Subject: Robot arm for our leased cells

Hello,

We lease machine-tending cells to small machine shops. We own every cell and pay for its repairs. For the next series we need a six-axis collaborative robot arm that loads lathes and packs parts beside the operator, without a fence. We would take 800 a year.

It must carry 7 kg, gripper included. With the tool flange facing down, 100 mm above the bench, it must reach 650 mm from the base's centre line. We need 180°/s at every joint and a repeatability of ±0.05 mm. The base and the three wrist axes must turn 270° each way, and the elbow must fold 140° from straight. One fitter lifts the arm into place, so keep it under 25 kg.

Our benches have 200 mm round pads; of the foot, only the supply plug may overhang. Each pad has four M8 threads on a 158 mm circle, and two opposite 6 mm pins on that circle, 10° clockwise from two of the bolts. Our grippers fit ISO 9409-1-50-4-M6, and two devices at the tool need 24 V, 0.5 A each. Our control cabinet gives 48 V DC, 15 A steadily and 30 A for two seconds. Typical draw should be 200 W.

There is coolant mist, so IP54, and nothing may hang outside to snag. ISO 10218-1 applies. If power fails, the arm must hold its load, yet people must be able to move it by hand to free someone. Operators teach it from the tool end, and must see from any side that it is live.

Motors and electronics must be replaceable with hand tools while the arm stays bolted down in one piece.

We aim at a build cost of €6,000 without the cabinet. The maker builds servo drives: it machines and assembles by hand, has no automatic line, and won't pay over €25,000 for any one tool.

Regards,
Head of Cell Operations

The designer's answer:

**What 7 kg at full stretch asks of each joint**

With the flange 100 mm up and facing down, the links between shoulder and first wrist axis must span at least 545 mm. I take 318 mm for the upper arm and 305 mm for the forearm, 623 mm together, so that the elbow is still well bent at 650 mm and not near its straight, singular position.

The worst load comes with the wrist stretched diagonally, which adds √(100² + 105²) = 145 mm. The payload then hangs 768 mm from the shoulder: 7 × 9.81 × 0.768 = 53 Nm. The arm's own weight adds an estimated 57 Nm, so the shoulder holds 110 Nm. The elbow holds about 55 Nm and the first wrist axis 13 Nm. The second wrist axis sees about 8 Nm, and the last about 7 Nm if the load sits 100 mm off its axis. The base axis carries no weight on a level bench, but must swing an estimated 10 kg m², of which 2 are its own rotor seen through the gear.

A longer forearm costs torque quickly. Another 100 mm adds (7 + 6) × 9.81 × 0.1 = 13 Nm at the elbow, 68 Nm in all, which is more than the elbow joint below is rated for.

**Six joints from three sizes**

A compact wrist with three crossing axes needs nested shafts or belts, and shares nothing with the other joints. I offset the wrist axes by 100 mm instead, so that all three wrists are the same joint but for the last one's output flange. The price is a wrist that can strike the arm in some positions.

One size for all six would be simpler still, but a shoulder-sized joint weighs about 3.2 kg more than a wrist. Three of them out there add about 60 Nm at the shoulder, and the arm passes 25 kg. So there are two large joints (112 mm across), one medium (92 mm) and three small (80 mm).

**Gears without play**

One arcminute of backlash is 0.22 mm at 768 mm, so ordinary planetary gears can't give ±0.05 mm. I use strain wave sets of 100:1, sizes 25, 20 and 17, with frameless 48 V motors:

- Large: 2 Nm × 100 × 0.7 = 140 Nm rated, against 110 Nm; the reducer allows 204 Nm repeated peak.
- Medium: 63 Nm against 55 Nm; peak 107 Nm.
- Small: about 27 Nm against 13 Nm; peak 54 Nm.

The base axis reaches 180°/s in about 0.22 s at 140 Nm. The motors allow 200°/s at the first three axes and 225°/s at the wrists.

A crossed roller bearing carries each output against tilting. Four hardened pins drive the output flange. They are stressed most in the small joint: 108 Nm / (4 × 11.5 mm) = 2,350 N each, or 478 MPa of shear on a 2.5 mm pin.

Each joint has a 19-bit encoder on the motor and another on the output. One output step is 12 µrad, or 0.009 mm at full reach.

**Holding the load when power fails**

Spring-applied brakes on the motor shafts hold 200, 100 and 50 Nm at the joints, about 1.8 times the weight's moment at shoulder and elbow. They slip before the reducers reach their momentary limits of 369, 191 and 108 Nm. A lever under each cap opens the brake by hand.

**Repair from the rear**

Each housing is a T: output at the front, neighbour on the branch, cap at the rear. Board, encoder cover, brake and motor are stacked behind the gear and come out rearwards. A closed cartridge bolted between links would be quicker to assemble, but the arm would have to be split for every brake.

The caps are moulded in PC-ABS with 2.2 mm walls, and three or four screws hold each. A foam gasket seals the cap and a lip seal the output.

**Castings, tubes and hidden screws**

A year needs 4,800 housings. Milling them from solid wastes most of the block, and a pressure die for a housing with a cored branch would strain the tool limit. Gravity die casting in A356 with a sand core suits the volume; only bores, faces and threads are then machined. Base and elbow adapter are gravity die cast too.

The straight links are turned from thick 6061 tube, so they need no mould. The upper tube is 80 mm outside and 68 mm inside. At 204 Nm it sees 204,000 / 24,000 = 8.5 MPa, so stiffness, not strength, sets it.

From shoulder to last wrist, the links join by a spigot and a ring of countersunk radial screws under a rubber band, which leaves no flange ears near hands. When the large joint's peak torque bends the seam, the tube tips over its collar's edge, and the most loaded of 24 M4 screws takes 204 / (0.75 × 24 × 0.05) = 227 N, against about 300 N of friction when greasy. The forearm's root is as slim as a wrist but bends under about 93 Nm. It therefore gets a 20 mm spigot, sixteen M4 screws and a 4.4 mm neck wall, where the wrists have 12 mm, M3 and 3.4 mm.

The elbow adapter sets the forearm 116 mm to the side of the upper arm, so that the two can fold past each other.

**Leads through the middle**

Power and bus leads run through a steel tube in each joint, lined with a nylon sleeve of 14, 11 or 7.5 mm bore. Slip rings would allow endless turning, which nobody asks for, and they wear. Loose fine-stranded cores with a slack loop take a full turn each way.

Each joint has its own drive board with two separate monitoring channels. The bridge's heat goes through a pad into the encoder cover, the carrier and the housing, so no fan breaks the seal. How warm board and motor get at rated torque has still to be worked out.

**The tool end**

An aluminium body carries two M8 sockets, two teach buttons and a silicone light ring that goes right round. The tool plate is 7075, because grippers are changed often and its M6 threads are only 8 mm deep. A board behind it makes 24 V for two outputs of 0.6 A.

**Putting it together**

Output bearing, flange and gear go in first, then the motor built on the bench, then brake, encoders and board. Shims picked by gauge set the encoders' reading gap. Shoulder, upper arm and base are joined, then forearm, wrists and tool head. Bands and caps come last, then the zero setting.

**Check against the brief**

- Payload: met on static torque. The elbow is tightest, with 8 Nm spare at full stretch, enough for a load centred about 110 mm ahead of the flange.
- Reach: met, 728 mm at the stated height.
- Speed: met, 200°/s at the slowest joints.
- Repeatability: to be tested. It rests on gear pilots held to 0.01 mm of mean play, which must be gauged.
- Travel: met, ±360° at base and wrists and ±160° at the elbow, but the controller must keep out of some positions. Even at 140° of elbow the tool head can touch the shoulder if the wrist is turned towards it: the first wrist axis is then 213 mm from the shoulder's axis, while the tool head reaches 170 mm and the shoulder housing 56 mm. The last joint's cap and the tool head can meet the forearm. All these ranges must be listed for the controller before release. The leads' life at a full turn each way is to be tested.
- Mass: 22 kg is the design figure, while a rough sum of the parts gives 23.5 kg. Both are under 25 kg, but a rough sum with 1.5 kg to spare doesn't prove it: the parts must be summed exactly and the arm weighed.
- Pad, pins and tool flange: met. Bolts and pins share a 158 mm circle, the pins 10° clockwise, and the tool face has four M6 on 50 mm. The base is 180 mm across, and of the foot only the plug overhangs.
- Supply: met only with a current limit in the motion planner. All axes at peak torque and full speed would need 2,430 W, or 51 A, even before losses.
- 200 W typical draw and IP54: to be tested. Oily coolant swells the EPDM seam bands, which need an oil-resistant rubber, and may crack the PC-ABS caps, which must be tried in it.
- Tool supply: met, 0.6 A each.
- Nothing outside, teaching at the tool, light on all sides: met by layout; the light's brightness is to be tested.
- ISO 10218-1: to be assessed; the firmware is not part of this work. Contact forces without a fence aren't worked out yet. Teaching by hand also needs an enabling device and an emergency stop; the model has only two plain buttons.
- Holding without power: met. Moving by hand: missed for a quick rescue. The levers work without power, but a cap must be unscrewed first and the arm supported. Before release, each lever must be made workable from outside the closed, sealed cap without tools, but guarded against a chance knock, which would let the arm drop. The drive board lies over each lever, so a plain push rod through the cap's crown can't reach it. A sealed way in from the side, its force and stroke, and its guard have still to be worked out. The model doesn't have them: the levers sit out of reach under closed caps.
- Repair in place: missed so far for motors and brakes, as the joint's zero can't yet be set again with the arm bolted down; the rest is to be tested. With the arm propped, board, brake and motor come out rearwards with hand tools, once the ties are cut and the leads' plugs are taken off their contacts. The two large joints' XT30 plugs have soldered contacts, so they must pass whole. Such a plug is 13 × 5.2 mm, or √(13² + 5.2²) = 14.0 mm across its corners, and would have no play in a plain 14 mm mouth of the encoder cover, the only tight opening on its way. A notch of 16 × 7 mm across that mouth gives it 1.5 mm at each end and 0.9 mm on each side. Beside the plug, the mouth still has 7 - 2.6 = 4.4 mm for the 2.5 mm bus lead, so no iron is needed. After a brake or motor, the shims must be gauged and the joint's zero set again. The zero's fixture locates on the base pins, which a bolted foot hides, so one that works in place must be devised.
- Forearm root: its seam is estimated to slip from about 120 Nm; to be tested.
- €6,000: not costed. Three shared joint sizes, gravity castings, turned tubes and bought gears, motors and brakes serve it. Nor is the €25,000 limit per tool shown: casting dies and cap moulds need quotes, as do the bought parts.

design.py (build123d, millimetres) builds the pieces and their assembly, and ends with product, the parts list, where each made piece names the folder of its shop programs. Its other words: bodies: what moves as one, the first standing still; joins: how the copies of a body hold; joints: a tree, each at 0 in the pose drawn; couples: gears, screws, belts and cables; cables: drawn only; order: each copy with the way it comes from, and how far; show: about six seconds of the product at work; stands: false if it is held, hung or bolted down; mounted: what a wall, door or bench holds; yearly: how many are made in a year; spec: the ratings, loads, sizes and flows of such a product; drives: what moves each axis; tools: tool points with their payload; tolerances: datums, sizes and fits that matter, by piece. Part 1 of 3:

FILE: design.py
"""Six-axis collaborative arm, 7 kg payload: six strain wave joints in three sizes, two tubes and a tool head."""

import math
from collections import defaultdict
from contextlib import contextmanager
from dataclasses import dataclass, replace
from functools import cache
from typing import NamedTuple

from build123d import *


class Screws(NamedTuple):
    """A ring of screws or pins: thread or diameter, length, pitch circle, and the angle of each."""
    m: float
    length: float
    pcd: float
    angles: tuple


class Ring(NamedTuple):
    """A bearing, seal or other round part by its catalogue sizes."""
    bore: float
    d: float
    width: float


class Plug(NamedTuple):
    """A keyed plug in its socket on a board."""
    name: str
    bought: str
    width: float
    length: float
    height: float
    pins: tuple = ()  # across it, if they go through the board


def spaced(count, first=0.0):
    return tuple(first + 360 * k / count for k in range(count))


# ---------------------------------------------------------------- links
SHOULDER_HEIGHT = 122
UPPER_ARM, FOREARM = 318, 305
LEAN, RISE = 22, 21
SEAM = 0.5  # running gap between a housing's nose and the next link
UPPER_TUBE_D, UPPER_TUBE_BORE = 80, 68
FOREARM_TUBE_D, FOREARM_TUBE_BORE = 62, 52
COLLAR = 2  # land at a tube's flared end
SHOULDER_FLARE, ELBOW_FLARE, FOREARM_FLARE = 9, 4.5, 7.5
ELBOW_LEG, ELBOW_REACH = 59.5, 60  # from the corner to the elbow joint and to the forearm
ELBOW_BEND, ELBOW_BULGE, ELBOW_THINNED = 48, 2, 2.5  # the adapter's bend radius; halfway round it swells, and its wall thins

# ---------------------------------------------------------------- fits and small sizes
LEAD = 0.5  # lead-in chamfer
SLIP = 0.04  # play of a pilot or bonded seat, off the shaft
CLOSE = 0.01  # mean play of each pilot that centres a reducer, a bearing or an encoder: gauged, and drawn home by its screws
NECK_PLAY = 0.03  # mean play of a spigot in its neck, as of H7/h6; both are cut to gauge
TIGHT = 0.01  # interference of a ball bearing's ring
TIGHT_BAND = 0.013  # the bore that an outer ring is pressed into may be so much smaller still, which is about N6
PRESS = 0.02  # interference of a brake hub
TUBE_PRESS = 0.04  # of a centre tube, ground oversize, in its flange's H7 bore: nothing else clocks the output encoder
BRANCH_STEP = 0.5  # a branch's radius lies so far under its housing's
BAND_SEAT, BAND_SUNK, BAND_STRETCH = 1.6, 0.1, 1.4  # a seam band is made so much under its seat's size
SLEEVE_PLAY, SLEEVE_SHORT = 0.2, 1.5  # a cable sleeve is so much thinner and shorter than its centre tube: nylon grows when damp and warm
THROAT_STEP = 3  # shoulder behind a neck's bore; an output flange stands on it, which squares the next link and sets the running gap
SPIGOT_ROOM = 0.5  # a tube stands on its collar, and ends so far short of that shoulder
SEAL_WIDTH = 4
O_CORD, O_GROOVE, O_SQUEEZED = 1, 1.3, 0.75  # the O-ring round a circular spline, and the step that it lies in
DOWEL_D, DOWEL_LENGTH, DOWEL_SUNK, DOWEL_HOLE = 3, 8, 5, 3.02  # it slides into a hole or notch of 3 F7
DOWEL_REACH = DOWEL_LENGTH - DOWEL_SUNK + 0.5  # depth of a blind hole or slot that slides over it
DOWEL_SLOT = 4  # length of an output bearing's radial slot: the hub centres the ring, and the dowel only clocks it
KEY_SETBACK = 3  # of a spigot's dowel, from the neck's end
COUNTERSINK_ROOM = 4.5  # from a neck's screws to the wall of its band's seat
DRIVE_PIN_BELOW, DRIVE_PIN_LID = 1, 0.8  # under the top of a flexspline's boss: its pins' ends, and the step in their holes that shuts them in
DRIVE_PIN_OVER = 0.01  # of an m6 pin, over its reamed holes
OUTPUT_GRIP = 9  # flange under the heads of the inner ring's screws
HUB_PILOT, WAVE_PILOT, CARRIER_PILOT, BRAKE_PILOT, COVER_PILOT = 2, 3, 3, 2, 2.5
PLATE_PILOT = 1.5
BEARING_BOSS, BEARING_LAND, INNER_SHOULDER = 2, 1, 1.2  # wall round an outer ring, thickness of its land, height of an inner ring's shoulder
WAVE_WASHER, WAVE_WASHER_FREE = 1, 2.5  # fitted and free height
SNAP_RING, SNAP_RING_WIDTH, SNAP_GROOVE, SNAP_DEPTH, TUBE_SNAP_DEPTH = 1, 1.5, 1.1, 0.3, 0.2
SHIM, SHIM_WIDTH, SHIM_PLAY = 0.5, 3, 0.1  # under each encoder ring; picked by gauge from 0 to 1 in steps of 0.1, which holds the read gap to +-0.1
BRAKE_GAP, TUBE_FLOAT = 0.6, 0.8  # under the motor's encoder ring; beside the centre tube's snap ring and end, which may stand 0.5 high or low
DISC_T, DISC_GAP, HEX_LENGTH, HEX_PLAY = 2, 0.1, 5, 0.05  # a released brake's disc, which slides on its hub
RELEASE_ANGLE, RELEASE_WIDTH, RELEASE_T, RELEASE_PROUD = 195, 4, 2, 3  # a brake's hand lever stands out of the encoder cover
LEAD_SLOT, HARNESS_SLOT, RELEASE_SLOT, SIGNAL_SLOT, SLOT_CORNER = 20, 16, 12, 25, 4  # the motor's plug passes its slot
TUBE_CONE, TUBE_LAND = 2.5, 1  # length of the lead-in over which a centre tube enters its lip seal, and of the land between it and the groove
ENCODER_RING, READ_GAP, ENCODER_TRACK, READ_HEAD, READER_BOARD = 3.2, 0.4, 4, 1, 1
READER_SCREW_IN, ENCODER_IN = 2, 5.5  # from the reader's rim to its screws and to the spinning ring, which passes their heads at 1.6
SET_M, SET_LENGTH, FLAT_ANGLE = 2, 4, 180
COVER_LIP, COVER_ANGLES = 1.2, (0, 140, 225)  # uneven, so that a cover goes on one way only
PLUG_NOTCH = (16, 7)  # across the mouth of a large joint's cover: a soldered XT30 plug passes it whole
BOARD_GAP, PAD_T = 2.5, 2  # from cover to drive board; the transistors, 1 high, squeeze the gap pad by a quarter
BOARD_T, BOARD_MARGIN = 1.6, 3.7
POST_M, POST_AF, POST_STUD, POST_THREAD, SHORT_POST = 3, 5, 6, 4, 5
CAP_WALL, CAP_PROUD, CAP_DRAFT = 2.2, 0.6, 0.75
CAP_RECESS, CAP_FLOOR, CAP_SCREW, DOME_HEAD = 6.2, 2.6, 6, (5.7, 1.65)  # ISO 7380
BEAD_PROUD, BEAD_LIP, BEAD_TOP, BEAD_PLAY = 2.2, 1.5, 3.5, 0.6
GASKET_T, GASKET_SQUEEZED = 3, 2  # closed-cell foam, squeezed by a third
PITCH = {2: 0.4, 2.5: 0.45, 3: 0.5, 4: 0.7, 5: 0.8, 6: 1.0, 8: 1.0, 12: 0.75}  # M8 and M12 are fine threads
CLEAR = {2: 2.4, 2.5: 2.9, 3: 3.4, 4: 4.5, 5: 5.5, 6: 6.6}
HEAD = {2: 3.8, 2.5: 4.5, 3: 5.5, 4: 7, 5: 8.5, 6: 10}  # ISO 4762
KEY = {2: 1.5, 2.5: 2, 3: 2.5, 4: 3, 5: 4, 6: 5}
SUNK_HEAD, SUNK_BELOW = 2.24, 0.1  # ISO 10642: head across, in thread diameters; its top under the neck's face
DRILL_POINT = 118

# ---------------------------------------------------------------- plugs and leads
XT30 = Plug("Power plug XT30", "Amass XT30PW socket and plug, 2-pole 15 A, 30 A peak", 13, 21, 5.2, (-2.5, 2.5))
MR30 = Plug("Motor plug MR30", "Amass MR30PW socket and plug, 3-pole 15 A, 30 A peak", 15, 21, 5.2, (-3.5, 0, 3.5))
LOCK2, LOCK4, LOCK6 = (Plug(f"Power plug {n} way", f"Molex Pico-Lock 2.0 socket and plug, {n}-pole, 6.5 A a pole", 2 * n + 5.5, 8, 2) for n in (2, 4, 6))
GH2, GH4, GH6 = (Plug(f"Signal plug {n} way", f"JST GH side-entry socket and plug, {n}-pole 1 A", 1.25 * n + 3.25, 7, 4.25) for n in (2, 4, 6))
UP3, UP6 = (Plug(f"Upright plug {n} way", f"JST GH top-entry socket and plug, {n}-pole 1 A", 1.25 * n + 3.25, 4.25, 7) for n in (3, 6))
PIN_HOLE, PIN_SETBACK = 1.9, 2
BUS_D, SIGNAL_D, WIRE_D = 2.5, 2, 1.2
TIE_WIDTH, TIE_T, TIE_HOLE, TIE_SETBACK = 1.8, 0.8, 2.2, 2
GROMMET, GROMMET_RIB, LEAD_APART = Ring(0, 20, 6), 0.8, 2.5  # its seat in the base flange, and how far that squeezes its ribs
BEND, NOTCH_BEND = 3.4, 3.1  # a lead's bend radius, in diameters: in the open, and down through a board's notch
LEAD_RUN, SIGNAL_RUN = 4.2, 1  # straight from a plug to the edge of its notch: under a tie, and of the signal leads
TRUNK_FALL, MOTOR_FALL = 3.5, 2  # the leads come down so far inside the housing's bore
BUS_SIDE = 6.5  # of the bus plugs, from a board's middle
SLACK_HEIGHT = 8  # of the slack loops over a board


@dataclass(frozen=True)
class Size:
    """One size of joint. Its origin is where the branch's axis meets the joint's; the cap lies toward +z, the output toward -z, the branch toward +x."""
    name: str
    d: float  # housing
    nose: float
    branch: float
    blend: float
    band: float
    rim: float
    slant: float
    top: float
    crown: float
    corner: float
    posts: Screws  # the cap's screws stand on them
    bore: float
    spigot: float
    insert: float  # a tube's spigot is so long
    neck_screws: Screws
    seal: Ring
    roller: Ring
    outer_screws: Screws
    inner_screws: Screws
    gear_size: int
    gear: Ring  # circular spline
    gear_pilot: float
    gear_screws: Screws
    cup: float  # flexspline, from its boss to the circular spline
    boss: Ring
    boss_screws: Screws
    boss_pins: Screws  # hardened; they alone bear the reducer's momentary limit, at under 480 MPa of shear
    wave_screws: Screws
    grease_seal: Ring
    tube_seal: Ring  # in the wave generator's bore, on the centre tube
    front: Ring
    rear: Ring
    steady: Ring  # ball bearing on the centre tube's rear end
    shaft_bore: float
    rotor_bore: float
    stator: Ring
    winding: float
    flange: float  # of the motor carrier
    side_wall: float
    back_wall: float
    carrier_screws: Screws
    brake: Ring
    brake_hex: float
    brake_screws: Screws
    cover_screws: Screws
    pad: tuple  # length and width of the gap pad under the bridge
    tube_bore: float
    sleeve_bore: float
    branch_power: Plug
    tube_power: Plug
    phases: Plug  # it fits no other socket of its board
    power_d: float
    power_side: float  # of the power plugs, from the board's middle
    phases_d: float
    phases_run: float  # straight from the motor's plug to the edge of its notch
    bridge_back: float  # from that plug's mouth back to the bridge's transistors
    signals: float  # angle at which the brake's and encoders' leads rise
    motor_nm: tuple  # rated and peak
    motor_kt: float  # Nm for 1 A rms; its back voltage at full speed is nine tenths of what 48 V gives
    joint_nm: tuple  # rated: the motor's x 100 x 0.7; the reducer's repeated peak; its momentary limit
    brake_nm: float  # x 100, it stays under the repeated peak, and is over 1.8 times what arm and payload weigh on the joint
    speed: float
    grams: tuple  # roller bearing, gear set, stator, rotor, brake

    r = property(lambda s: s.d / 2)
    seat_r = property(lambda s: s.r - BAND_SEAT)
    neck_depth = property(lambda s: s.insert + SPIGOT_ROOM)
    neck_row = property(lambda s: min(2 * s.neck_screws.m, s.band - COUNTERSINK_ROOM))  # from a neck's end to its screws
    face_z = property(lambda s: -s.nose - SEAM)  # where the next link's neck ends
    roller_z = property(lambda s: -s.nose + SEAL_WIDTH)
    web_z = property(lambda s: s.roller_z + s.roller.width)
    hub_z = property(lambda s: s.web_z + 0.5)
    ledge_z = property(lambda s: s.hub_z + s.cup)
    gear_top = property(lambda s: s.ledge_z + s.gear.width)
    wave_top = property(lambda s: s.gear_top - 0.5)
    wall_z = property(lambda s: s.gear_top + 0.5)
    plate_top = property(lambda s: s.wall_z + SEAL_WIDTH)
    flange_top = property(lambda s: s.plate_top + s.flange)
    front_z = property(lambda s: s.plate_top + 0.5)
    washer_z = property(lambda s: s.front_z + s.front.width)
    stack_z = property(lambda s: s.washer_z + WAVE_WASHER + BEARING_LAND + 0.5)
    stack_top = property(lambda s: s.stack_z + s.stator.width)
    carrier_r = property(lambda s: s.stator.d / 2 + s.side_wall)
    back_z = property(lambda s: s.stack_top + s.winding + 1.2 + s.back_wall)
    rear_top = property(lambda s: s.back_z + BRAKE_PILOT)
    rear_z = property(lambda s: s.rear_top - s.rear.width)
    brake_top = property(lambda s: s.back_z + s.brake.width)
    ring_z = property(lambda s: [s.brake_top + BRAKE_GAP + k * (ENCODER_RING + TUBE_FLOAT + SNAP_RING + SHIM) for k in range(2)])  # motor ring, output ring
    shaft_snap_z = property(lambda s: s.ring_z[0] - SHIM - SNAP_RING)
    tube_snap_z = property(lambda s: s.ring_z[1] - SHIM - SNAP_RING)
    shaft_groove_z = property(lambda s: s.shaft_snap_z + SNAP_RING - SNAP_GROOVE)
    encoder_d = property(lambda s: [s.brake.d - 2 * ENCODER_IN - 2 * k * (ENCODER_TRACK + 0.5) for k in range(2)])
    track_z = property(lambda s: s.ring_z[1] + ENCODER_RING)  # both rings are read here
    reader_z = property(lambda s: s.track_z + READ_GAP + READ_HEAD)
    reader_screws = property(lambda s: Screws(2, 4, s.brake.d - 2 * READER_SCREW_IN, spaced(2, s.signals + 90)))
    ceiling_z = property(lambda s: s.reader_z + READER_BOARD)
    steady_z = property(lambda s: s.track_z + 0.5)
    cover_bore = property(lambda s: s.brake.d + 1)
    cover_top = property(lambda s: s.board_z - BOARD_GAP)
    tube = property(lambda s: s.tube_seal.bore)
    tube_z = property(lambda s: s.roller_z - 2)
    steady_top = property(lambda s: s.steady_z + s.steady.width)
    lip_z = property(lambda s: s.steady_top + 0.3)  # the cover's lip, over the tube's end
    tube_top = property(lambda s: s.lip_z - TUBE_FLOAT)
    journal = property(lambda s: s.rear.bore - 1)  # the motor shaft's tail
    flat = property(lambda s: s.journal / 2 - 0.4)
    board_z = property(lambda s: s.flange_top + s.posts.length)
    board_top = property(lambda s: s.board_z + BOARD_T)
    board_r = property(lambda s: s.posts.pcd / 2 + BOARD_MARGIN)
    lane = property(lambda s: s.posts.pcd / 2)  # leads rise between carrier and housing
    trunk_notch = property(lambda s: s.bore / 2 - TRUNK_FALL - NOTCH_BEND * s.power_d)  # each notch begins where its leads begin to bend
    motor_notch = property(lambda s: s.bore / 2 - MOTOR_FALL - NOTCH_BEND * s.phases_d)
    motor_mouth = property(lambda s: s.motor_notch - s.phases_run)
    signal_mouth = property(lambda s: s.lane - BEND * BUS_D)
    cap_seat = property(lambda s: s.board_top + SHORT_POST)
    rim_plane = property(lambda s: Plane(Pos(0, 0, s.rim) * Rot(0, -s.slant, 0)))
    neck = property(lambda s: Plane((s.branch, 0, 0), x_dir=(0, 0, -1), z_dir=(1, 0, 0)))


LARGE = Size(
    "Large", d=112, nose=62, branch=75.5, blend=12, band=13.5, rim=49, slant=19, top=89, crown=10, corner=6, posts=Screws(3, 67, 95, spaced(3, 25)),
    bore=104, spigot=100, insert=15.5, neck_screws=Screws(4, 12, 0, spaced(24, 7.5)), seal=Ring(95, 103, SEAL_WIDTH),
    roller=Ring(45, 95, 15), outer_screws=Screws(4, 20, 85, spaced(8)), inner_screws=Screws(5, 16, 55, spaced(8)),
    gear_size=25, gear=Ring(63.5, 85, 10), gear_pilot=67, gear_screws=Screws(4, 16, 75, spaced(16, 11.25)),
    cup=24, boss=Ring(22, 44, 5), boss_screws=Screws(6, 12, 33, spaced(8, 22.5)), boss_pins=Screws(4, 10, 37, spaced(4)), wave_screws=Screws(3, 12, 34, spaced(4)),
    grease_seal=Ring(40, 47, SEAL_WIDTH), tube_seal=Ring(19, 27, 4), front=Ring(30, 42, 7), rear=Ring(25, 37, 7), steady=Ring(17, 23, 4), shaft_bore=20, rotor_bore=29,
    stator=Ring(48, 80, 22), winding=4, flange=7, side_wall=3, back_wall=4.5, carrier_screws=Screws(3, 30, 95, spaced(6, 40)),
    brake=Ring(34, 66, 14), brake_hex=28, brake_screws=Screws(3, 12, 58, spaced(3)), cover_screws=Screws(3, 25, 75, COVER_ANGLES), pad=(38, 8), tube_bore=15, sleeve_bore=14,
    branch_power=XT30, tube_power=XT30, phases=MR30, power_d=4.5, power_side=7, phases_d=3.5, phases_run=7, bridge_back=7.8, signals=305,
    motor_nm=(2, 4.8), motor_kt=0.15, joint_nm=(140, 204, 369), brake_nm=2, speed=200, grams=(560, 420, 570, 160, 300))
MEDIUM = Size(
    "Medium", d=92, nose=56, branch=66, blend=11, band=13.5, rim=43, slant=19, top=81, crown=7.5, corner=5.5, posts=Screws(3, 66, 78.5, spaced(3, 60)),
    bore=85, spigot=80, insert=15.5, neck_screws=Screws(4, 10, 0, spaced(18, 10)), seal=Ring(78, 86, SEAL_WIDTH),
    roller=Ring(35, 80, 12), outer_screws=Screws(3, 16, 72, spaced(8)), inner_screws=Screws(4, 16, 44, spaced(8)),
    gear_size=20, gear=Ring(51, 70, 7.5), gear_pilot=54, gear_screws=Screws(3, 12, 62, spaced(16, 11.25)),
    cup=21.5, boss=Ring(18, 35, 4), boss_screws=Screws(5, 10, 26, spaced(8, 22.5)), boss_pins=Screws(3, 8, 29.5, spaced(4)), wave_screws=Screws(3, 10, 29, spaced(4)),
    grease_seal=Ring(35, 42, SEAL_WIDTH), tube_seal=Ring(16, 22, 3), front=Ring(25, 37, 7), rear=Ring(20, 32, 7), steady=Ring(15, 21, 4), shaft_bore=16.6, rotor_bore=24,
    stator=Ring(42, 66, 16), winding=4, flange=3, side_wall=3, back_wall=4.5, carrier_screws=Screws(3, 20, 78.5, spaced(6, 30)),
    brake=Ring(29, 53, 15), brake_hex=23, brake_screws=Screws(3, 16, 45, spaced(3)), cover_screws=Screws(3, 30, 61, COVER_ANGLES), pad=(34, 5), tube_bore=12, sleeve_bore=11,
    branch_power=LOCK6, tube_power=LOCK4, phases=MR30, power_d=3.5, power_side=7.75, phases_d=3, phases_run=1, bridge_back=10, signals=258,
    motor_nm=(0.9, 2.4), motor_kt=0.15, joint_nm=(63, 107, 191), brake_nm=1, speed=200, grams=(340, 280, 290, 90, 200))
SMALL = Size(
    "Small", d=80, nose=46.5, branch=53, blend=6.5, band=10, rim=34, slant=24, top=73, crown=6, corner=5, posts=Screws(3, 52, 66, spaced(4, 45)),
    bore=72.5, spigot=70, insert=12, neck_screws=Screws(3, 10, 0, spaced(16, 11.25)), seal=Ring(66, 74, SEAL_WIDTH),
    roller=Ring(28, 70, 12), outer_screws=Screws(3, 16, 62, spaced(6, 30)), inner_screws=Screws(3, 16, 35, spaced(6, 30)),
    gear_size=17, gear=Ring(43.5, 60, 6.5), gear_pilot=47, gear_screws=Screws(2.5, 10, 53, spaced(16, 11.25)),
    cup=20, boss=Ring(13, 28, 4), boss_screws=Screws(4, 10, 20.5, spaced(8, 22.5)), boss_pins=Screws(2.5, 8, 23, spaced(4)), wave_screws=Screws(2.5, 10, 21, spaced(4)),
    grease_seal=Ring(26, 34, SEAL_WIDTH), tube_seal=Ring(11, 15, 3), front=Ring(17, 26, 5), rear=Ring(15, 24, 5), steady=Ring(10, 15, 4), shaft_bore=11.6, rotor_bore=16.5,
    stator=Ring(31, 50, 10), winding=3, flange=3, side_wall=4.5, back_wall=4, carrier_screws=Screws(2.5, 20, 67, (25, 75, 155, 205, 285, 335)),
    brake=Ring(22, 45, 11), brake_hex=18, brake_screws=Screws(2.5, 12, 38, spaced(3)), cover_screws=Screws(2.5, 25, 52.5, COVER_ANGLES), pad=(28, 5), tube_bore=8.5, sleeve_bore=7.5,
    branch_power=LOCK4, tube_power=LOCK4, phases=LOCK6, power_d=3, power_side=5.75, phases_d=2.5, phases_run=LEAD_RUN, bridge_back=7, signals=270,
    motor_nm=(0.4, 1), motor_kt=0.135, joint_nm=(27, 54, 108), brake_nm=0.5, speed=225, grams=(270, 150, 120, 40, 110))
# At the reducers' repeated peaks no neck's screw takes more shear than its friction holds when greasy, 300 N on an M4 and 220 N on an M3.
# The forearm's root is as slim as a wrist, but carries the elbow's moment: it has a thicker wall, a longer spigot and M4 screws
FOREARM_ROOT = replace(SMALL, name="Forearm", band=13.5, spigot=68, insert=20, neck_screws=Screws(4, 12, 0, spaced(16, 11.25)))
RATIO = 100
PHASES_ANGLE = 90

# ---------------------------------------------------------------- base
BASE_D, BASE_H, BASE_TOP_D, BASE_SKIRT, BASE_FLAT = 180, 43, 116, 20, 70
FOOT_H, FOOT_PAD, POCKET_FROM, POCKET_R = 13, 2, 36, 20
BOLT_PCD, BOLT_HOLE, BOLT_SPOT, BOLT_SPOT_DEPTH = 158, 9, 18, 1  # four M8
PIN_D, PIN_DEPTH, PIN_ANGLE, PIN_SLOT = 6, 10, 35, 9  # 6 H7 hole and slot
BASE_OPENING, BASE_PILOT, EARTH_LUG = 82, 3, 9
BASE_WALL, BASE_DECK, CAST_DRAFT = 6, 8, 2
BASE_SCREWS = Screws(5, 16, 96, spaced(8, 22.5))
SHOULDER_TURN = -90  # the shoulder stands opposite the connector
EARTH_SCREW, TERMINAL_T, TERMINAL_LENGTH, TERMINAL_BARREL = Screws(4, 5, 73, (270,)), 0.8, 12, 3.4
INLET_Z, INLET_W, INLET_H, INLET_SIDE, INLET_RECESS = 22, 44, 32, 29, 1.5  # six-sided seat of the connector
INLET_HOLE, INLET_BODY, INLET_PROUD, INLET_FLANGE, INLET_LEVER = 20, 22, 56, 3.5, 26
LEVER_WIDTH, LEVER_T = 12, 1.5  # the grip of its locking lever
INLET_SCREWS = Screws(3, 8, 30, (0, 180))  # the hole pattern of a Han 3A bulkhead housing
WIDE_BAND = SHOULDER_HEIGHT + LARGE.face_z - BASE_H

# ---------------------------------------------------------------- tool head; its face is ISO 9409-1-50-4-M6
TOOL_D, TOOL_LENGTH, TOOL_SPIGOT, TOOL_RECESS, TOOL_STEP = 78, 48, 63, 31.5, 6.5
TOOL_BOLTS, TOOL_THREAD, TOOL_DRILLED, TOOL_PIN = Screws(6, 0, 50, spaced(4, 45)), 8, 11, 6
LIGHT_Z, LIGHT = 30.5, Ring(75, 83, 5.5)
LIGHT_LIP = 0.5  # on each face of the silicone ring, squeezed flat between body and plate
PLATE_Z = LIGHT_Z + LIGHT.width
PLATE_SCREWS, PLATE_GRIP = Screws(3, 10, 69.5, spaced(6, 30)), 2.3
FITTING_Z, FITTING_LENGTH = 9.5, 9
STUB_D, STUB_REACH, STUB_M, STUB_ANGLES, STUB_SEAT = 11, 46.5, 8, (0, 180), 38.5
BUTTON_D, BUTTON_M, BUTTON_ANGLES, BUTTON_SEAT = 16, 12, (110, 250), 37
TOOL_BORE, TOOL_FLOOR, TOOL_PILOT, LIGHT_WINDOW = 62, 3, 44, 18
PLATE_DOWEL = Screws(DOWEL_D, DOWEL_LENGTH, 68.4, (39,))  # in a lug, beside a plate screw
TOOL_SCREWS = Screws(4, 10, 54, spaced(6, 30))
TOOL_POSTS, TOOL_BOARD_D = Screws(3, 5, 46, (70, 155, 290)), 60
TOOL_BOARD_Z = PLATE_Z - PLATE_PILOT - SHORT_POST

UP, DOWN = (Align.CENTER, Align.CENTER, Align.MIN), (Align.CENTER, Align.CENTER, Align.MAX)


# ================================================================ features
class Holes(NamedTuple):
    """Like holes, each drilled toward the -z of its place."""
    places: list
    d: float
    depth: float
    thread: float = 0
    thread_depth: float = 0
    counterbore: float = 0
    counterbore_depth: float = 0
    countersink: float = 0
    reamed: bool = False
    through: bool = False


def circle_of(screws, z, way=-1):
    """A place for each screw of a ring at height z, pointing along way x z."""
    return [Rot(0, 0, a) * Pos(screws.pcd / 2, 0, z) * Rot(0 if way < 0 else 180, 0, 0) for a in screws.angles]


def radial(angles, r, z):
    """Places that point at the axis."""
    return [Rot(0, 0, a) * Pos(r, 0, z) * Rot(0, 90, 0) for a in angles]


def tapped(places, m, reach):
    """Blind threads for screws that go in by reach."""
    thread = math.ceil(reach + 1.5 * PITCH[m])
    return Holes(places, m - PITCH[m], thread + math.ceil(3 * PITCH[m]), m, thread)


def tapped_through(places, m, wall):
    return Holes(places, m - PITCH[m], wall, m, wall, through=True)


def clearance(places, m, depth, sunk=0):
    return Holes(places, CLEAR[m], depth, counterbore=math.ceil(HEAD[m] + 0.5) if sunk else 0, counterbore_depth=sunk, through=True)


def dowel_seat(places, wall=100):
    """Reamed holes that dowels are pressed into; through a wall that is too thin for a blind one."""
    through = wall < DOWEL_SUNK + 3
    return Holes(places, DOWEL_D, wall + 0.5 if through else DOWEL_SUNK + 1, reamed=True, through=through)


def dowel_hole(places, wall=0):
    """Reamed holes that slide over dowels; through a wall, if one is given."""
    return Holes(places, DOWEL_HOLE, wall or DOWEL_REACH, reamed=True, through=bool(wall))


def half_section(*corners):
    """A sketch in XZ through corners (r, z), (r, z, chamfer) or (r, z, 0, radius)."""
    with BuildSketch(Plane.XZ) as section:
        with BuildLine():
            Polyline([c[:2] for c in corners], close=True)
        make_face()
        for r, z, bevel, radius in ((*c, 0, 0)[:4] for c in corners):
            corner = section.vertices().sort_by_distance((r, z, 0))[0]
            if bevel:
                chamfer(corner, bevel)
            elif radius:
                fillet(corner, radius)
    return section.sketch


def ring_section(bore, d, z0, z1, bevel=0):
    return half_section((bore / 2, z0, bevel), (d / 2, z0, bevel), (d / 2, z1, bevel), (bore / 2, z1, bevel))


def hole_section(h):
    """Half of one hole, from just outside its mouth to the drill's point."""
    r, out = h.d / 2, 0.2
    if h.countersink:
        wall = [(h.countersink / 2 + out, out), (r, r - h.countersink / 2)]
    elif h.counterbore:
        wall = [(h.counterbore / 2, out), (h.counterbore / 2, -h.counterbore_depth), ((h.thread or h.d) / 2, -h.counterbore_depth)]
    else:
        wall = [((h.thread or h.d) / 2, out)]
    if h.through:
        return half_section((0, out), *wall, ((h.thread or h.d) / 2, -h.depth), (0, -h.depth))
    thread = [(h.thread / 2, -h.thread_depth), (r, -h.thread_depth)] if h.thread else []
    return half_section((0, out), *wall, *thread, (r, -h.depth), (0, -h.depth - r / math.tan(math.radians(DRILL_POINT / 2))))


def drill(*patterns):
    """Cuts holes into the part that is being built."""
    for h in patterns:
        with BuildPart(mode=Mode.PRIVATE) as hole:
            revolve(hole_section(h))
        with Locations(*h.places):
            add(hole.part, mode=Mode.SUBTRACT)


def slot_outward(angle, r, width, z):
    """A slot at height z that begins at radius r and runs outward."""
    with BuildSketch(Plane.XY.offset(z).rotated((0, 0, angle))) as slot:
        with Locations((r, 0)):
            RectangleRounded(2 * width, width, SLOT_CORNER, align=(Align.MIN, Align.CENTER))
    return slot.sketch


def neck_places(s, r):
    """The radial screws of a neck whose end lies at z = 0, with its link below."""
    return radial(s.neck_screws.angles, r, -s.neck_row)


def neck_notch(s, neck):
    """The notch in a neck's end that takes the spigot's dowel, on the band's seat"""
    with BuildSketch(Plane(neck.location * radial((0,), s.seat_r, 0)[0])) as notch:
        SlotCenterToCenter(2 * (KEY_SETBACK + 0.3), DOWEL_HOLE)
    return notch.sketch


def neck_holes(s, neck):
    m = s.neck_screws.m
    return Holes([neck.location * p for p in neck_places(s, s.seat_r)], CLEAR[m], s.seat_r - s.spigot / 2 + 0.5, countersink=SUNK_HEAD * m + 2 * SUNK_BELOW, through=True)


def cut_neck(s, neck):
    """The machined end of a link: a seat for the seam band outside, the next spigot's bore inside."""
    r, depth = s.spigot / 2, s.neck_depth
    for section in (ring_section(2 * s.seat_r, s.d + 20, -s.band, 0), half_section((0, -depth), (r, -depth), (r, -LEAD), (r + LEAD, 0), (0, 0))):
        revolve(neck.location * section, Axis(neck.origin, neck.z_dir), mode=Mode.SUBTRACT)
    extrude(neck_notch(s, neck), r - s.seat_r - 0.5, mode=Mode.SUBTRACT)
    drill(neck_holes(s, neck))


def spigot_holes(s, neck, bore=0):
    """Threads for the screws of a neck, and the seat of its dowel; bore: of a tube."""
    screws, r = s.neck_screws, s.spigot / 2
    places, reach, wall = [neck.location * p for p in neck_places(s, r)], screws.length + SUNK_BELOW - (s.seat_r - r), r - bore / 2
    return [tapped_through(places, screws.m, wall + 0.5) if wall < reach + 4 else tapped(places, screws.m, reach),
            dowel_seat([neck.location * radial((0,), r, -KEY_SETBACK)[0]], wall)]


# ================================================================ housings and caps
@cache
def housing_skin(s, stock=0):
    """The outside of a T housing, with stock on its three ends."""
    with BuildPart() as skin:
        with Locations(Rot(0, 0, 180)):
            Cylinder(s.r, 2 * s.d)
        with Locations(Rot(0, 90, 0)):
            Cylinder(s.r - BRANCH_STEP, s.d, align=UP)
        fillet([e for e in skin.edges() if e.geom_type not in (GeomType.LINE, GeomType.CIRCLE)], s.blend)
        split(bisect_by=Plane.XY.offset(-s.nose - stock), keep=Keep.TOP)
        split(bisect_by=s.neck.offset(stock), keep=Keep.BOTTOM)
        split(bisect_by=s.rim_plane.offset(stock), keep=Keep.BOTTOM)
    return skin.part


def housing_front(s):
    """The bores from the nose: seal, output bearing, and the web that centres the circular spline."""
    seal, roller, web = s.seal.d / 2, (s.roller.d + CLOSE) / 2, (s.gear_pilot + CLOSE) / 2
    relief = roller_split(s) / 2 + 1.5  # clears the bearing's inner ring
    return [(seal + LEAD, -s.nose), (seal, -s.nose + LEAD), (seal, s.roller_z), (roller, s.roller_z, 0.3), (roller, s.web_z),
            (max(relief, web + LEAD), s.web_z), (web, s.web_z + max(relief - web, LEAD)), (web, s.ledge_z, LEAD)]


@cache
def branch_room(s, out=0):
    """The cored throat of the branch; the web stands across its lower part."""
    with BuildPart() as room:
        with Locations(Rot(0, 90, 180)):
            throat = Cylinder(s.spigot / 2 - THROAT_STEP, s.branch + out, align=UP)
        with Locations(Rot(0, 0, 180)):
            Cylinder(s.r - 1, 2 * s.d, mode=Mode.SUBTRACT)
        fillet([e for e in room.edges() if e.geom_type not in (GeomType.LINE, GeomType.CIRCLE)], 2)
        web_top = Plane.XY.offset(s.ledge_z + 2)
        split(bisect_by=web_top, keep=Keep.BOTTOM)
        add(throat.split(web_top))
    return room.part


def housing_holes(s):
    outer, gear, carrier = s.outer_screws, s.gear_screws, s.carrier_screws
    return [tapped(circle_of(outer, s.web_z, 1), outer.m, outer.length - sunk_grip(s.roller, outer)),
            tapped(circle_of(gear, s.ledge_z), gear.m, gear.length - sunk_grip(s.gear, gear)),
            tapped(circle_of(carrier, s.ledge_z), carrier.m, carrier.length - (s.flange_top - s.ledge_z))]


def sunk_grip(ring, screws):
    """What is left of a ring under the heads of its sunk screws."""
    return ring.width - screws.m - 0.3


@cache
def make_housing(s):
    with BuildPart() as housing:
        add(housing_skin(s))
        add(branch_room(s), mode=Mode.SUBTRACT)
        revolve(half_section((0, -s.nose), *housing_front(s), (s.bore / 2, s.ledge_z), (s.bore / 2, s.top), (0, s.top)), mode=Mode.SUBTRACT)
        cut_neck(s, s.neck)
        drill(*housing_holes(s))
    return housing.part


def cap_radius(s, z, proud):
    """Radius at height z of a drafted wall that stands proud of the housing at the middle of the rim."""
    return s.r + proud - (z - s.rim) * math.tan(math.radians(CAP_DRAFT))


def cap_section(s, wall=0):
    """The crowned cap, or the room in it."""
    top, low = s.top - wall, s.rim - s.r
    edge = (cap_radius(s, top - s.crown, CAP_PROUD - wall), top - s.crown * (1 - wall / s.r) ** 2)
    with BuildSketch(Plane.XZ) as section:
        with BuildLine():
            Polyline(edge, (cap_radius(s, low, CAP_PROUD - wall), low), (0, low), (0, top))
            TangentArc((0, top), edge, tangent=(1, 0))
        make_face()
        fillet(section.vertices().sort_by_distance((*edge, 0))[0], s.corner - wall)
    return section.sketch


def bead_section(s, proud):
    return half_section((0, s.rim - s.r), *[(cap_radius(s, z, proud), z) for z in (s.rim - s.r, s.rim + s.r)], (0, s.rim + s.r))


@cache
def cap_outside(s):
    with BuildPart() as cap:
        revolve(bead_section(s, BEAD_PROUD))
        split(bisect_by=s.rim_plane.offset(BEAD_TOP), keep=Keep.BOTTOM)
        fillet(cap.faces().filter_by(GeomType.PLANE).sort_by(Axis.Z)[-1].edges(), 1.2)
        revolve(cap_section(s))
        split(bisect_by=s.rim_plane.offset(-BEAD_LIP), keep=Keep.TOP)
    return cap.part


@cache
def cap_room(s):
    """What the cap covers: the room under its crown less the screw bosses, and the step that takes the housing's rim."""
    boss = CAP_RECESS / 2 + 1.3
    apart = s.r + CAP_PROUD - CAP_WALL - s.lane - boss > 1.5
    with BuildPart() as room:
        revolve(bead_section(s, BEAD_PLAY))
        split(bisect_by=s.rim_plane.offset(GASKET_SQUEEZED), keep=Keep.BOTTOM)
        revolve(cap_section(s, CAP_WALL))
        with BuildSketch(Plane.XY.offset(s.cap_seat)):
            with PolarLocations(s.lane, len(s.posts.angles), s.posts.angles[0]):
                Circle(boss)
                Rectangle(10, 1.4 if apart else 1.6 * boss, align=(Align.MIN, Align.CENTER))
        extrude(amount=s.top - s.cap_seat, taper=-1, mode=Mode.SUBTRACT)
    return room.part


@cache
def cap_recess(s):
    with BuildPart() as recess:
        floor, hole = s.cap_seat + CAP_FLOOR, CLEAR[POST_M] / 2
        revolve(half_section((0, s.cap_seat), (hole, s.cap_seat), (hole, floor), (CAP_RECESS / 2, floor), (CAP_RECESS / 2 + 0.25, s.top + 1), (0, s.top + 1)))
    return recess.part


@cache
def make_cap(s):
    with BuildPart() as cap:
        add(cap_outside(s))
        add(cap_room(s), mode=Mode.SUBTRACT)
        with Locations(*circle_of(s.posts, 0)):
            add(cap_recess(s), mode=Mode.SUBTRACT)
    return cap.part


def gasket_radii(s):
    """Half axes of the gasket's outline and of its hole."""
    return [(r / math.cos(math.radians(s.slant)), r) for r in (s.r, s.bore / 2 + 0.3)]


@cache
def make_gasket(s):
    with BuildPart() as gasket:
        with BuildSketch():
            outline, hole = gasket_radii(s)
            Ellipse(*outline)
            Ellipse(*hole, mode=Mode.SUBTRACT)
        extrude(amount=GASKET_T)
    return gasket.part


def band_ring(s, width=None):
    return Ring(2 * s.seat_r - BAND_STRETCH, s.d - 2 * BAND_SUNK, width or s.band)


@cache
def make_band(s, width=None):
    with BuildPart() as band:
        ring = band_ring(s, width)
        revolve(ring_section(ring.bore, ring.d, 0, ring.width))
    return band.part


# ================================================================ the inside of a joint
class Mount(NamedTuple):
    """An output flange that is screwed flat to the base or the tool head, in place of a spigot."""
    height: float
    pilot: Ring
    screws: Screws
    grip: float


BASE_MOUNT = Mount(WIDE_BAND, Ring(0, BASE_OPENING, BASE_PILOT), BASE_SCREWS, BASE_DECK - 1)
TOOL_MOUNT = Mount(SMALL.band, Ring(0, TOOL_PILOT, TOOL_FLOOR - 1), TOOL_SCREWS, TOOL_FLOOR)


def output_end(s, mount):
    return s.face_z - (mount.height + mount.pilot.width if mount else s.neck_depth)


def output_section(s, mount=None):
    end, land, hub, pilot = output_end(s, mount), s.seal.bore / 2, (s.roller.bore - CLOSE) / 2, (s.boss.bore - CLOSE) / 2
    shoulder, way, floor = s.inner_screws.pcd / 2 + s.inner_screws.m, s.sleeve_bore / 2, s.roller_z - OUTPUT_GRIP
    if mount:
        face, r = s.face_z - mount.height, (mount.pilot.d - SLIP) / 2
        mouth = [(way, end + GROMMET.width, LEAD), (GROMMET.d / 2, end + GROMMET.width), (GROMMET.d / 2, end, LEAD)] if mount == BASE_MOUNT else [(way, end, 0, 2)]
        rim = [(r, end, LEAD), (r, face), (s.seat_r, face, LEAD), (s.seat_r, s.face_z, 0.3)]
    else:
        mouth = [(way, floor, 0, 2), (shoulder + 0.5, floor), (shoulder + 0.5, end, LEAD)]  # a dish for the screws' heads and the leads' bend
        rim = [((s.spigot - NECK_PLAY) / 2, end, LEAD), ((s.spigot - NECK_PLAY) / 2, s.face_z, 0.3)]  # its end face bears on the shoulder in the next link's neck
    return half_section(*mouth, *rim, (land, s.face_z), (land, s.roller_z - 0.5, LEAD), (shoulder, s.roller_z - 0.5), (shoulder, s.roller_z),
                        (hub, s.roller_z), (hub, s.hub_z, LEAD), (pilot, s.hub_z), (pilot, s.hub_z + HUB_PILOT, 0.3),
                        (s.tube / 2, s.hub_z + HUB_PILOT, 0.3), (s.tube / 2, s.tube_z), (way, s.tube_z))


def dowel_place(screws, z, way):
    """Midway between the first two screws of a ring."""
    return circle_of(screws._replace(angles=(screws.angles[0] + 180 / len(screws.angles),)), z, way)


def output_holes(s, mount=None):
    """The inner ring's screws, the flexspline's, the inner ring's dowel; then the next link's screws and its dowel."""
    floor, inner, boss = s.roller_z - OUTPUT_GRIP, s.inner_screws, s.boss_screws
    start = output_end(s, mount) if mount else floor
    holes = [clearance(circle_of(inner, start, 1), inner.m, s.roller_z - start, floor - start),
             tapped(circle_of(boss, s.hub_z), boss.m, boss.length - s.boss.width), dowel_seat(dowel_place(inner, s.roller_z, -1))]
    if mount:
        face, screws = s.face_z - mount.height, mount.screws
        return holes + [tapped(circle_of(screws, face, 1), screws.m, screws.length - mount.grip), dowel_seat(dowel_place(screws, face, 1))]
    return holes + spigot_holes(s, Plane.XY.offset(s.face_z))


def pin_foot(s):
    """Where a flexspline's pins end in the flange."""
    return s.hub_z + s.boss.width - DRIVE_PIN_BELOW - s.boss_pins.length


def pin_seats(s):
    """Reamed H7, as the flexspline's holes are and to the same master, so that the pins sit in both without play."""
    return Holes(circle_of(s.boss_pins, s.hub_z), s.boss_pins.m, s.hub_z - pin_foot(s) + 1, reamed=True)


@cache
def make_output_flange(s, mount=None):
    with BuildPart() as flange:
        revolve(output_section(s, mount))
        drill(*output_holes(s, mount), pin_seats(s))
    return flange.part


def tube_profile(s, stock=0):
    """The centre tube's ground outside: the body for the flange and the lip seal, a cone, and the seat of the output ring and the rear bearing."""
    body, seat = (s.tube + TUBE_PRESS) / 2 + stock, (s.steady.bore - CLOSE) / 2 + stock
    cone_top = s.tube_snap_z - TUBE_LAND
    return [(body, s.tube_z), (body, cone_top - TUBE_CONE), (seat, cone_top), (seat, s.tube_top)]


def centre_tube_section(s, stock=0):
    foot, *cone, top = tube_profile(s, stock)
    return half_section((s.tube_bore / 2, s.tube_z, 0.2), (*foot, LEAD + stock), *cone, (*top, 0.3 + stock), (s.tube_bore / 2, s.tube_top, 0.2))


@cache
def make_centre_tube(s):
    with BuildPart() as tube:
        revolve(centre_tube_section(s))
        revolve(ring_section(s.steady.bore - 2 * TUBE_SNAP_DEPTH, s.tube + 2, s.tube_snap_z, s.tube_snap_z + SNAP_GROOVE), mode=Mode.SUBTRACT)  # its snap ring is the output ring's shoulder
    return tube.part


def sleeve_ring(s):
    return Ring(s.sleeve_bore, s.tube_bore - SLEEVE_PLAY, round(s.tube_top - s.tube_z) - SLEEVE_SHORT)


@cache
def make_sleeve(s):
    """It lies in the centre tube, shut in between the flange and the encoder cover."""
    with BuildPart() as sleeve:
        ring = sleeve_ring(s)
        revolve(ring_section(ring.bore, ring.d, 0, ring.width))
    return sleeve.part


def plate_section(s):
    """All that is bored from the gear's side: the O-ring's step, the skirt, the seal's seat, and the seat in which the front bearing floats."""
    rim, skirt, pilot = s.bore / 2 - 0.25, (s.gear.d + CLOSE) / 2, (s.stator.d - CLOSE) / 2
    seat, boss, land, seal = (s.front.d + CLOSE) / 2, s.front.d / 2 + BEARING_BOSS, s.front.d / 2 - 2.5, s.grease_seal.d / 2
    step, pad, lip = s.ledge_z + O_SQUEEZED, s.plate_top + CARRIER_PILOT, s.washer_z + WAVE_WASHER
    return half_section((skirt, step, 0.3), (skirt + O_GROOVE, step), (skirt + O_GROOVE, s.ledge_z), (rim, s.ledge_z, 0.3), (rim, s.plate_top, 0.3),
                        (pilot, s.plate_top), (pilot, pad, 0.3), (boss, pad), (boss, lip + BEARING_LAND, 0.3), (land, lip + BEARING_LAND), (land, lip),
                        (seat, lip), (seat, s.plate_top, 0.3), (seal, s.plate_top), (seal, s.wall_z, LEAD), (skirt, s.wall_z))


def plate_holes(s):
    """The carrier's screws pass through; the posts' studs end in blind holes."""
    holes = [clearance(circle_of(s.carrier_screws, s.plate_top), s.carrier_screws.m, s.plate_top - s.ledge_z)]
    return holes + [Holes(circle_of(s.posts, s.plate_top), CLEAR[POST_M], POST_STUD - s.flange + 0.5)] * (POST_STUD > s.flange)


@cache
def make_bearing_plate(s):
    with BuildPart() as plate:
        revolve(plate_section(s))
        drill(*plate_holes(s))
    return plate.part


def carrier_section(s, recess=True):
    """The cup, with pilots for the encoder cover and the brake; recess is the ring-shaped room for the winding round the rear bearing's boss."""
    bore, rim, pilot, step = s.stator.d / 2, s.bore / 2 - 0.25, s.carrier_r - COVER_LIP - CLOSE / 2, s.back_z - COVER_PILOT - 0.5
    seat, boss, land = (s.rear.d + CLOSE) / 2, s.rear.d / 2 + BEARING_BOSS - SLIP / 2, s.rear.d / 2 - 1.5
    floor, wall = s.rear_z - BEARING_LAND, s.back_z - s.back_wall
    room = [(boss, floor), (boss, wall), (bore - 1, wall)] if recess and wall > floor + 0.1 else [(bore - 1, floor)]
    return half_section((bore, s.plate_top, LEAD), (rim, s.plate_top, 0.3), (rim, s.flange_top, 0.3), (s.carrier_r, s.flange_top), (s.carrier_r, step), (pilot, step), (pilot, s.back_z, LEAD),
                        (boss, s.back_z), (boss, s.rear_top, 0.3), (seat, s.rear_top, 0.3), (seat, s.rear_z), (land, s.rear_z), (land, floor), *room, (bore - 1, s.stack_top), (bore, s.stack_top))


def carrier_holes(s):
    cover, brake = s.cover_screws, s.brake_screws
    in_side_wall = cover.pcd > s.stator.d
    return [clearance(circle_of(s.carrier_screws, s.flange_top), s.carrier_screws.m, s.flange), tapped_through(circle_of(s.posts, s.flange_top), POST_M, s.flange),
            tapped_through(circle_of(brake, s.back_z), brake.m, s.back_wall), (tapped if in_side_wall else tapped_through)(circle_of(cover, s.back_z), cover.m, s.back_wall)]


def carrier_slots(s):
    """Angle, inner radius, width, floor and top of the ways for the motor's lead and the harness."""
    return [(PHASES_ANGLE, s.stator.d / 2 - 5, LEAD_SLOT, s.stack_top + 1, s.back_z), (0, s.carrier_r + 0.5, HARNESS_SLOT, s.plate_top, s.flange_top)]


@cache
def make_motor_carrier(s):
    with BuildPart() as carrier:
        revolve(carrier_section(s))
        for angle, r, width, floor, top in carrier_slots(s):
            extrude(slot_outward(angle, r, width, floor), top - floor, mode=Mode.SUBTRACT)
        drill(*carrier_holes(s))
    return carrier.part


def cover_section(s, recess=True):
    """A cup over brake and encoders. It carries the centre tube's bearing and the reader, and leads the bridge's heat into the carrier; recess is the reader's room."""
    lip, wall, foot = s.carrier_r - COVER_LIP, s.cover_bore / 2, s.back_z - COVER_PILOT
    seat, boss, land, mouth = (s.steady.d - TIGHT) / 2, s.steady.d / 2 + BEARING_BOSS - SLIP / 2, s.steady.d / 2 - 1, s.sleeve_bore / 2
    room = [(boss, s.steady_z), (boss, s.ceiling_z), (wall, s.ceiling_z)] if recess else [(wall, s.steady_z)]
    return half_section((lip, foot, 0.3), (s.carrier_r, foot), (s.carrier_r, s.cover_top, 1), (mouth, s.cover_top, 0, 1), (mouth, s.lip_z), (land, s.lip_z),
                        (land, s.steady_top), (seat, s.steady_top), (seat, s.steady_z, 0.3), *room, (wall, s.back_z, LEAD), (lip, s.back_z))


def cover_slots(s):
    """Angle, inner radius, width, floor and top of the windows for the motor's lead, the hand release and the signal leads, and of the notch over these."""
    windows = [(angle, s.cover_bore / 2 - 10, width, s.back_z - COVER_PILOT, s.steady_z) for angle, width in ((PHASES_ANGLE, LEAD_SLOT), (RELEASE_ANGLE, RELEASE_SLOT), (s.signals, SIGNAL_SLOT))]
    return windows + [(s.signals, s.cover_bore / 2 - 3.5, SIGNAL_SLOT, s.steady_z, s.cover_top)]


def seat_of(screws, s):
    """Where the heads bear, of screws that go into the carrier's back by the thickness of its wall."""
    return s.back_z - s.back_wall + screws.length


def cover_holes(s):
    screws, reader = s.cover_screws, s.reader_screws
    return [clearance(circle_of(screws, s.cover_top), screws.m, s.cover_top - s.back_z, s.cover_top - seat_of(screws, s)),
            tapped_through(circle_of(reader, s.cover_top), reader.m, s.cover_top - s.ceiling_z)]


@cache
def make_encoder_cover(s):
    with BuildPart() as cover:
        revolve(cover_section(s))
        if s.tube_power == XT30:  # the leads bend in over the round sides of the mouth, not over the notch
            with BuildSketch(Plane.XY.offset(s.lip_z)):
                RectangleRounded(*PLUG_NOTCH, 2)
            extrude(amount=s.cover_top - s.lip_z, mode=Mode.SUBTRACT)
        for angle, r, width, floor, top in cover_slots(s):
            extrude(slot_outward(angle, r, width, floor), top - floor, mode=Mode.SUBTRACT)
        drill(*cover_holes(s))
    return cover.part

def shaft_seats(s):
    """Diameter, from and to of each ground seat: wave generator, grease seal, front bearing, rotor, rear bearing, brake hub, encoder ring."""
    groove = s.shaft_groove_z + SNAP_GROOVE / 2
    return [(s.tube_seal.d - CLOSE, s.wave_top - WAVE_PILOT, s.wave_top), (s.grease_seal.bore, s.wave_top, s.plate_top), (s.front.bore + TIGHT, s.front_z, s.stack_z),
            (s.rotor_bore - SLIP, s.stack_z, s.rear_z), (s.rear.bore + TIGHT, s.rear_z, s.rear_top - LEAD), (s.journal + PRESS, s.rear_top, groove),
            (s.journal - CLOSE, groove, s.ring_z[0] + ENCODER_RING)]


def shaft_section(s, stock=0):
    (pilot, nose, _), (collar, _, _), (front, _, _), (rotor, _, _), (rear, _, step), (hub, _, groove), (ring, _, tail) = [(d / 2 + stock, a, b) for d, a, b in shaft_seats(s)]
    bore, shoulder, edge = s.shaft_bore / 2, s.front.bore / 2 + INNER_SHOULDER, 0.3 + stock
    return half_section((bore, nose, 0.2), (pilot, nose, edge), (pilot, s.wave_top), (collar, s.wave_top, edge), (collar, s.plate_top, LEAD + stock), (shoulder, s.plate_top),
                        (shoulder, s.front_z), (front, s.front_z), (front, s.stack_z), (rotor, s.stack_z), (rotor, s.rear_z), (rear, s.rear_z), (rear, step - stock),
                        (hub, s.rear_top - stock), (hub, groove - SNAP_GROOVE / 4), (ring, groove + SNAP_GROOVE / 4), (ring, tail, edge), (bore, tail, 0.2))


def shaft_holes(s):
    return [tapped_through(circle_of(s.wave_screws, s.wave_top, 1), s.wave_screws.m, s.front_z - s.wave_top)]


@cache
def make_motor_shaft(s):
    with BuildPart() as shaft:
        revolve(shaft_section(s))
        revolve(ring_section(s.journal - 2 * SNAP_DEPTH, s.journal + 2, s.shaft_groove_z, s.shaft_groove_z + SNAP_GROOVE), mode=Mode.SUBTRACT)
        with Locations(Rot(0, 0, FLAT_ANGLE) * Pos(s.flat, 0, s.rear_top + 1)):
            Box(2, s.journal, s.top, align=(Align.MIN, Align.CENTER, Align.MIN), mode=Mode.SUBTRACT)
        drill(*shaft_holes(s))
    return shaft.part


def trunk_sides(s):
    """How far the plugs of the power and the bus lead lie beside a board's middle."""
    return {"power": -s.power_side, "bus": BUS_SIDE}


def board_sockets(s):
    """Each lead's plug, diameter, and the place of its mouth on the drive board; the lead leaves along the place's x."""
    def mouth(angle, x, side, plug, d):
        return plug, d, Rot(0, 0, angle) * Pos(x, side, 0)

    (power, bus), outer, inner, signal = trunk_sides(s).values(), s.trunk_notch - LEAD_RUN, -BEND * s.power_d - 2, s.signal_mouth
    return {"branch power": mouth(0, outer, power, s.branch_power, s.power_d), "branch bus": mouth(0, outer, bus, GH4, BUS_D),
            "tube power": mouth(0, inner, power, s.tube_power, s.power_d), "tube bus": mouth(0, inner, bus, GH4, BUS_D),
            "motor": mouth(PHASES_ANGLE, s.motor_mouth, 0, s.phases, s.phases_d),
            "motor encoder": mouth(s.signals, signal, 10.5, GH6, SIGNAL_D), "brake": mouth(s.signals, signal, 0, GH2, SIGNAL_D),
            "output encoder": mouth(s.signals, signal, -10.5, GH6, SIGNAL_D)}


def bridge_row(s):
    """The radius at which the bridge's transistors begin, under the board and beside the motor's socket."""
    return s.motor_mouth - s.bridge_back


def board_notches(s):
    """Angle, inner radius and width of the notches in which the leads rise; no lead bends over an edge."""
    return [(0, s.trunk_notch, 24), (PHASES_ANGLE, s.motor_notch, 10), (s.signals, s.signal_mouth + SIGNAL_RUN, 27)]


def lead_height(plug, d):
    """Of a lead's middle over the board, where it leaves its plug."""
    return max(plug.height, d + 0.4) / 2


def tie_loop(s):
    """A tie takes twist and pull off a pair of trunk plugs: the y of its two legs, and its height over the board."""
    leads = [board_sockets(s)[f"tube {lead}"] for lead in ("power", "bus")]
    sides = [mouth.position.Y + way * (d / 2 + TIE_T + 0.2) for way, (_, d, mouth) in zip((-1, 1), leads)]
    return sides, max(lead_height(plug, d) + d / 2 for plug, d, _ in leads)


def tie_places(s):
    """The x of a drive board's two ties."""
    return [board_sockets(s)[f"{way} power"][2].position.X + TIE_SETBACK for way in ("tube", "branch")]


@cache
def drive_board_outline(s):
    with BuildSketch() as outline:
        Circle(s.board_r)
        for angle, r, width in board_notches(s):
            with PolarLocations(r, 1, angle):
                RectangleRounded(s.board_r, width, 2, align=(Align.MIN, Align.CENTER), mode=Mode.SUBTRACT)
        Circle(s.sleeve_bore / 2 + 3, mode=Mode.SUBTRACT)
        with Locations(*[(x, y) for x in tie_places(s) for y in tie_loop(s)[0]]):
            Circle(TIE_HOLE / 2, mode=Mode.SUBTRACT)
    return outline.sketch


@cache
def make_drive_board(s):
    with BuildPart() as board:
        extrude(drive_board_outline(s), BOARD_T)
        drill(Holes(circle_of(s.posts, BOARD_T), POST_M + 0.2, BOARD_T, through=True))
        pins = [mouth * Pos(PIN_SETBACK - plug.length, side, BOARD_T) for plug, _, mouth in board_sockets(s).values() for side in plug.pins]
        if pins:
            drill(Holes(pins, PIN_HOLE, BOARD_T, through=True))
    return board.part


# ================================================================ bought parts of a joint
def roller_split(s):
    return s.inner_screws.pcd + 2 * s.inner_screws.m + 1


@cache
def make_roller_outer(s):
    with BuildPart() as ring:
        revolve(ring_section(roller_split(s) + 0.4, s.roller.d, s.roller_z, s.web_z, 0.4))
        drill(clearance(circle_of(s.outer_screws, s.roller_z, 1), s.outer_screws.m, s.roller.width, s.roller.width - sunk_grip(s.roller, s.outer_screws)))
    return ring.part


def roller_threads(s):
    return tapped_through(circle_of(s.inner_screws, s.roller_z, 1), s.inner_screws.m, s.roller.width)


@cache
def make_roller_inner(s):
    with BuildPart() as ring:
        revolve(ring_section(s.roller.bore, roller_split(s), s.roller_z, s.web_z, 0.4))
        drill(roller_threads(s))
        with BuildSketch(Plane(dowel_place(s.inner_screws, s.roller_z, -1)[0])):
            SlotOverall(DOWEL_SLOT, DOWEL_HOLE)
        extrude(amount=DOWEL_REACH, mode=Mode.SUBTRACT)
    return ring.part


@cache
def make_circular_spline(s):
    with BuildPart() as spline:
        bore, pilot, rim = s.gear.bore / 2 + 0.1, s.gear_pilot / 2, s.gear.d / 2
        revolve(half_section((bore, s.ledge_z - 2.5), (pilot, s.ledge_z - 2.5, 0.3), (pilot, s.ledge_z), (rim, s.ledge_z, 0.3), (rim, s.gear_top, LEAD), (bore, s.gear_top)))
        drill(clearance(circle_of(s.gear_screws, s.gear_top), s.gear_screws.m, s.gear.width, s.gear.width - sunk_grip(s.gear, s.gear_screws)))
    return spline.part


@cache
def make_flexspline(s):
    with BuildPart() as cup:
        r, boss, floor, top = s.gear.bore / 2, s.boss.d / 2, s.hub_z + 2, s.hub_z + s.boss.width
        revolve(half_section((s.boss.bore / 2, s.hub_z), (boss, s.hub_z), (boss, floor), (r, floor, 0, 1.5), (r, s.gear_top), (r - 0.6, s.gear_top),
                             (r - 0.6, floor + 0.6, 0, 0.9), (boss, floor + 0.6), (boss, top), (s.boss.bore / 2, top)))
        drill(clearance(circle_of(s.boss_screws, top), s.boss_screws.m, s.boss.width))
        drill(Holes(circle_of(s.boss_pins, s.hub_z, 1), s.boss_pins.m / 2, s.boss.width, counterbore=s.boss_pins.m, counterbore_depth=s.boss.width - DRIVE_PIN_LID, through=True))  # vented; no pin can reach the teeth
    return cup.part


def wave_dish(s):
    """The face of the wave generator on which its screws bear."""
    return s.plate_top - 0.5 - s.wave_screws.length


@cache
def make_wave_generator(s):
    with BuildPart() as wave:
        r, dish = s.gear.bore / 2 - 0.7, (s.wave_screws.pcd + HEAD[s.wave_screws.m]) / 2 + 0.5
        bore, step = s.tube_seal.d / 2, [(dish, wave_dish(s)), (dish, s.ledge_z)] * (wave_dish(s) > s.ledge_z)
        revolve(half_section((bore, wave_dish(s), 0.3), *step, (r, s.ledge_z, LEAD), (r, s.wave_top, LEAD), (bore, s.wave_top, 0.3)))
        drill(clearance(circle_of(s.wave_screws, s.wave_top), s.wave_screws.m, s.wave_top - wave_dish(s)))
    return wave.part


@cache
def make_stator(s):
    with BuildPart() as stator:
        revolve(ring_section(s.stator.bore, s.stator.d - SLIP, s.stack_z, s.stack_top))
        revolve(ring_section(s.stator.bore + 2, s.stator.d - 3, s.stack_z - s.winding, s.stack_top + s.winding, 1))
    return stator.part


@cache
def make_rotor(s):
    with BuildPart() as rotor:
        revolve(ring_section(s.rotor_bore, s.stator.bore - 1.2, s.stack_z, s.stack_top, 0.2))
    return rotor.part


@cache
def make_bearing_ring(ring, outer):
    with BuildPart() as race:
        parting = ring.bore + 0.32 * (ring.d - ring.bore)
        revolve(ring_section(*((parting + 0.2, ring.d) if outer else (ring.bore, parting)), 0, ring.width, 0.2))
    return race.part


@cache
def make_lip_seal(ring):
    with BuildPart() as seal:
        lip, rim, w = ring.bore / 2, ring.d / 2, ring.width
        t = min(1.2, (rim - lip) / 3)
        revolve(half_section((lip + 0.7 * t, 0), (rim, 0), (rim, w, 0.3), (rim - t, w), (rim - t, t), (lip + 1.4 * t, t), (lip + 0.7 * t, w - 1), (lip, w - 1.4)))
    return seal.part


@cache
def make_o_ring(bore):
    with BuildPart() as ring:
        Torus((bore + O_CORD) / 2, O_CORD / 2)
    return ring.part


@cache
def make_wave_washer(d):
    with BuildPart() as washer:
        revolve(ring_section(d - 5.5, d - 1, 0, WAVE_WASHER))
    return washer.part


@cache
def make_snap_ring(journal, depth):
    with BuildPart() as ring:
        bore = journal - 2 * depth
        revolve(ring_section(bore, bore + 2 * SNAP_RING_WIDTH, 0, SNAP_RING), revolution_arc=345)
    return ring.part


@cache
def make_shim(journal):
    with BuildPart() as ring:
        revolve(ring_section(journal + SHIM_PLAY, journal + 2 * SHIM_WIDTH, 0, SHIM))
    return ring.part


def brake_disc(s):
    """Radius, from and to of the friction disc, between the armature and the cover plate."""
    top = s.brake_top - 2
    return s.brake_screws.pcd / 2 - 4, top - DISC_T, top


@cache
def make_brake(s):
    """Its register sits on the carrier's boss, and shuts the rear bearing's outer ring in."""
    with BuildPart() as brake:
        (disc, z0, z1), bore, register, screws = brake_disc(s), s.brake.bore / 2, s.rear.d / 2 + BEARING_BOSS, s.brake_screws
        revolve(half_section((bore, s.rear_top), (register, s.rear_top), (register, s.back_z, LEAD), (s.brake.d / 2, s.back_z, LEAD), (s.brake.d / 2, s.brake_top, LEAD), (bore, s.brake_top),
                             (bore, z1 + DISC_GAP), (disc + 0.5, z1 + DISC_GAP), (disc + 0.5, z0 - DISC_GAP), (bore, z0 - DISC_GAP)))
        with BuildSketch(Plane.XY.offset(z0 - DISC_GAP).rotated((0, 0, RELEASE_ANGLE))):  # the hand lever, in one with the armature that it lifts
            with Locations((disc + 1, 0)):
                RectangleRounded(s.carrier_r + RELEASE_PROUD - disc - 1, RELEASE_WIDTH, 1, align=(Align.MIN, Align.CENTER))
        extrude(amount=-RELEASE_T)
        drill(clearance(circle_of(screws, s.brake_top), screws.m, s.brake.width, s.brake_top - seat_of(screws, s)))
    return brake.part
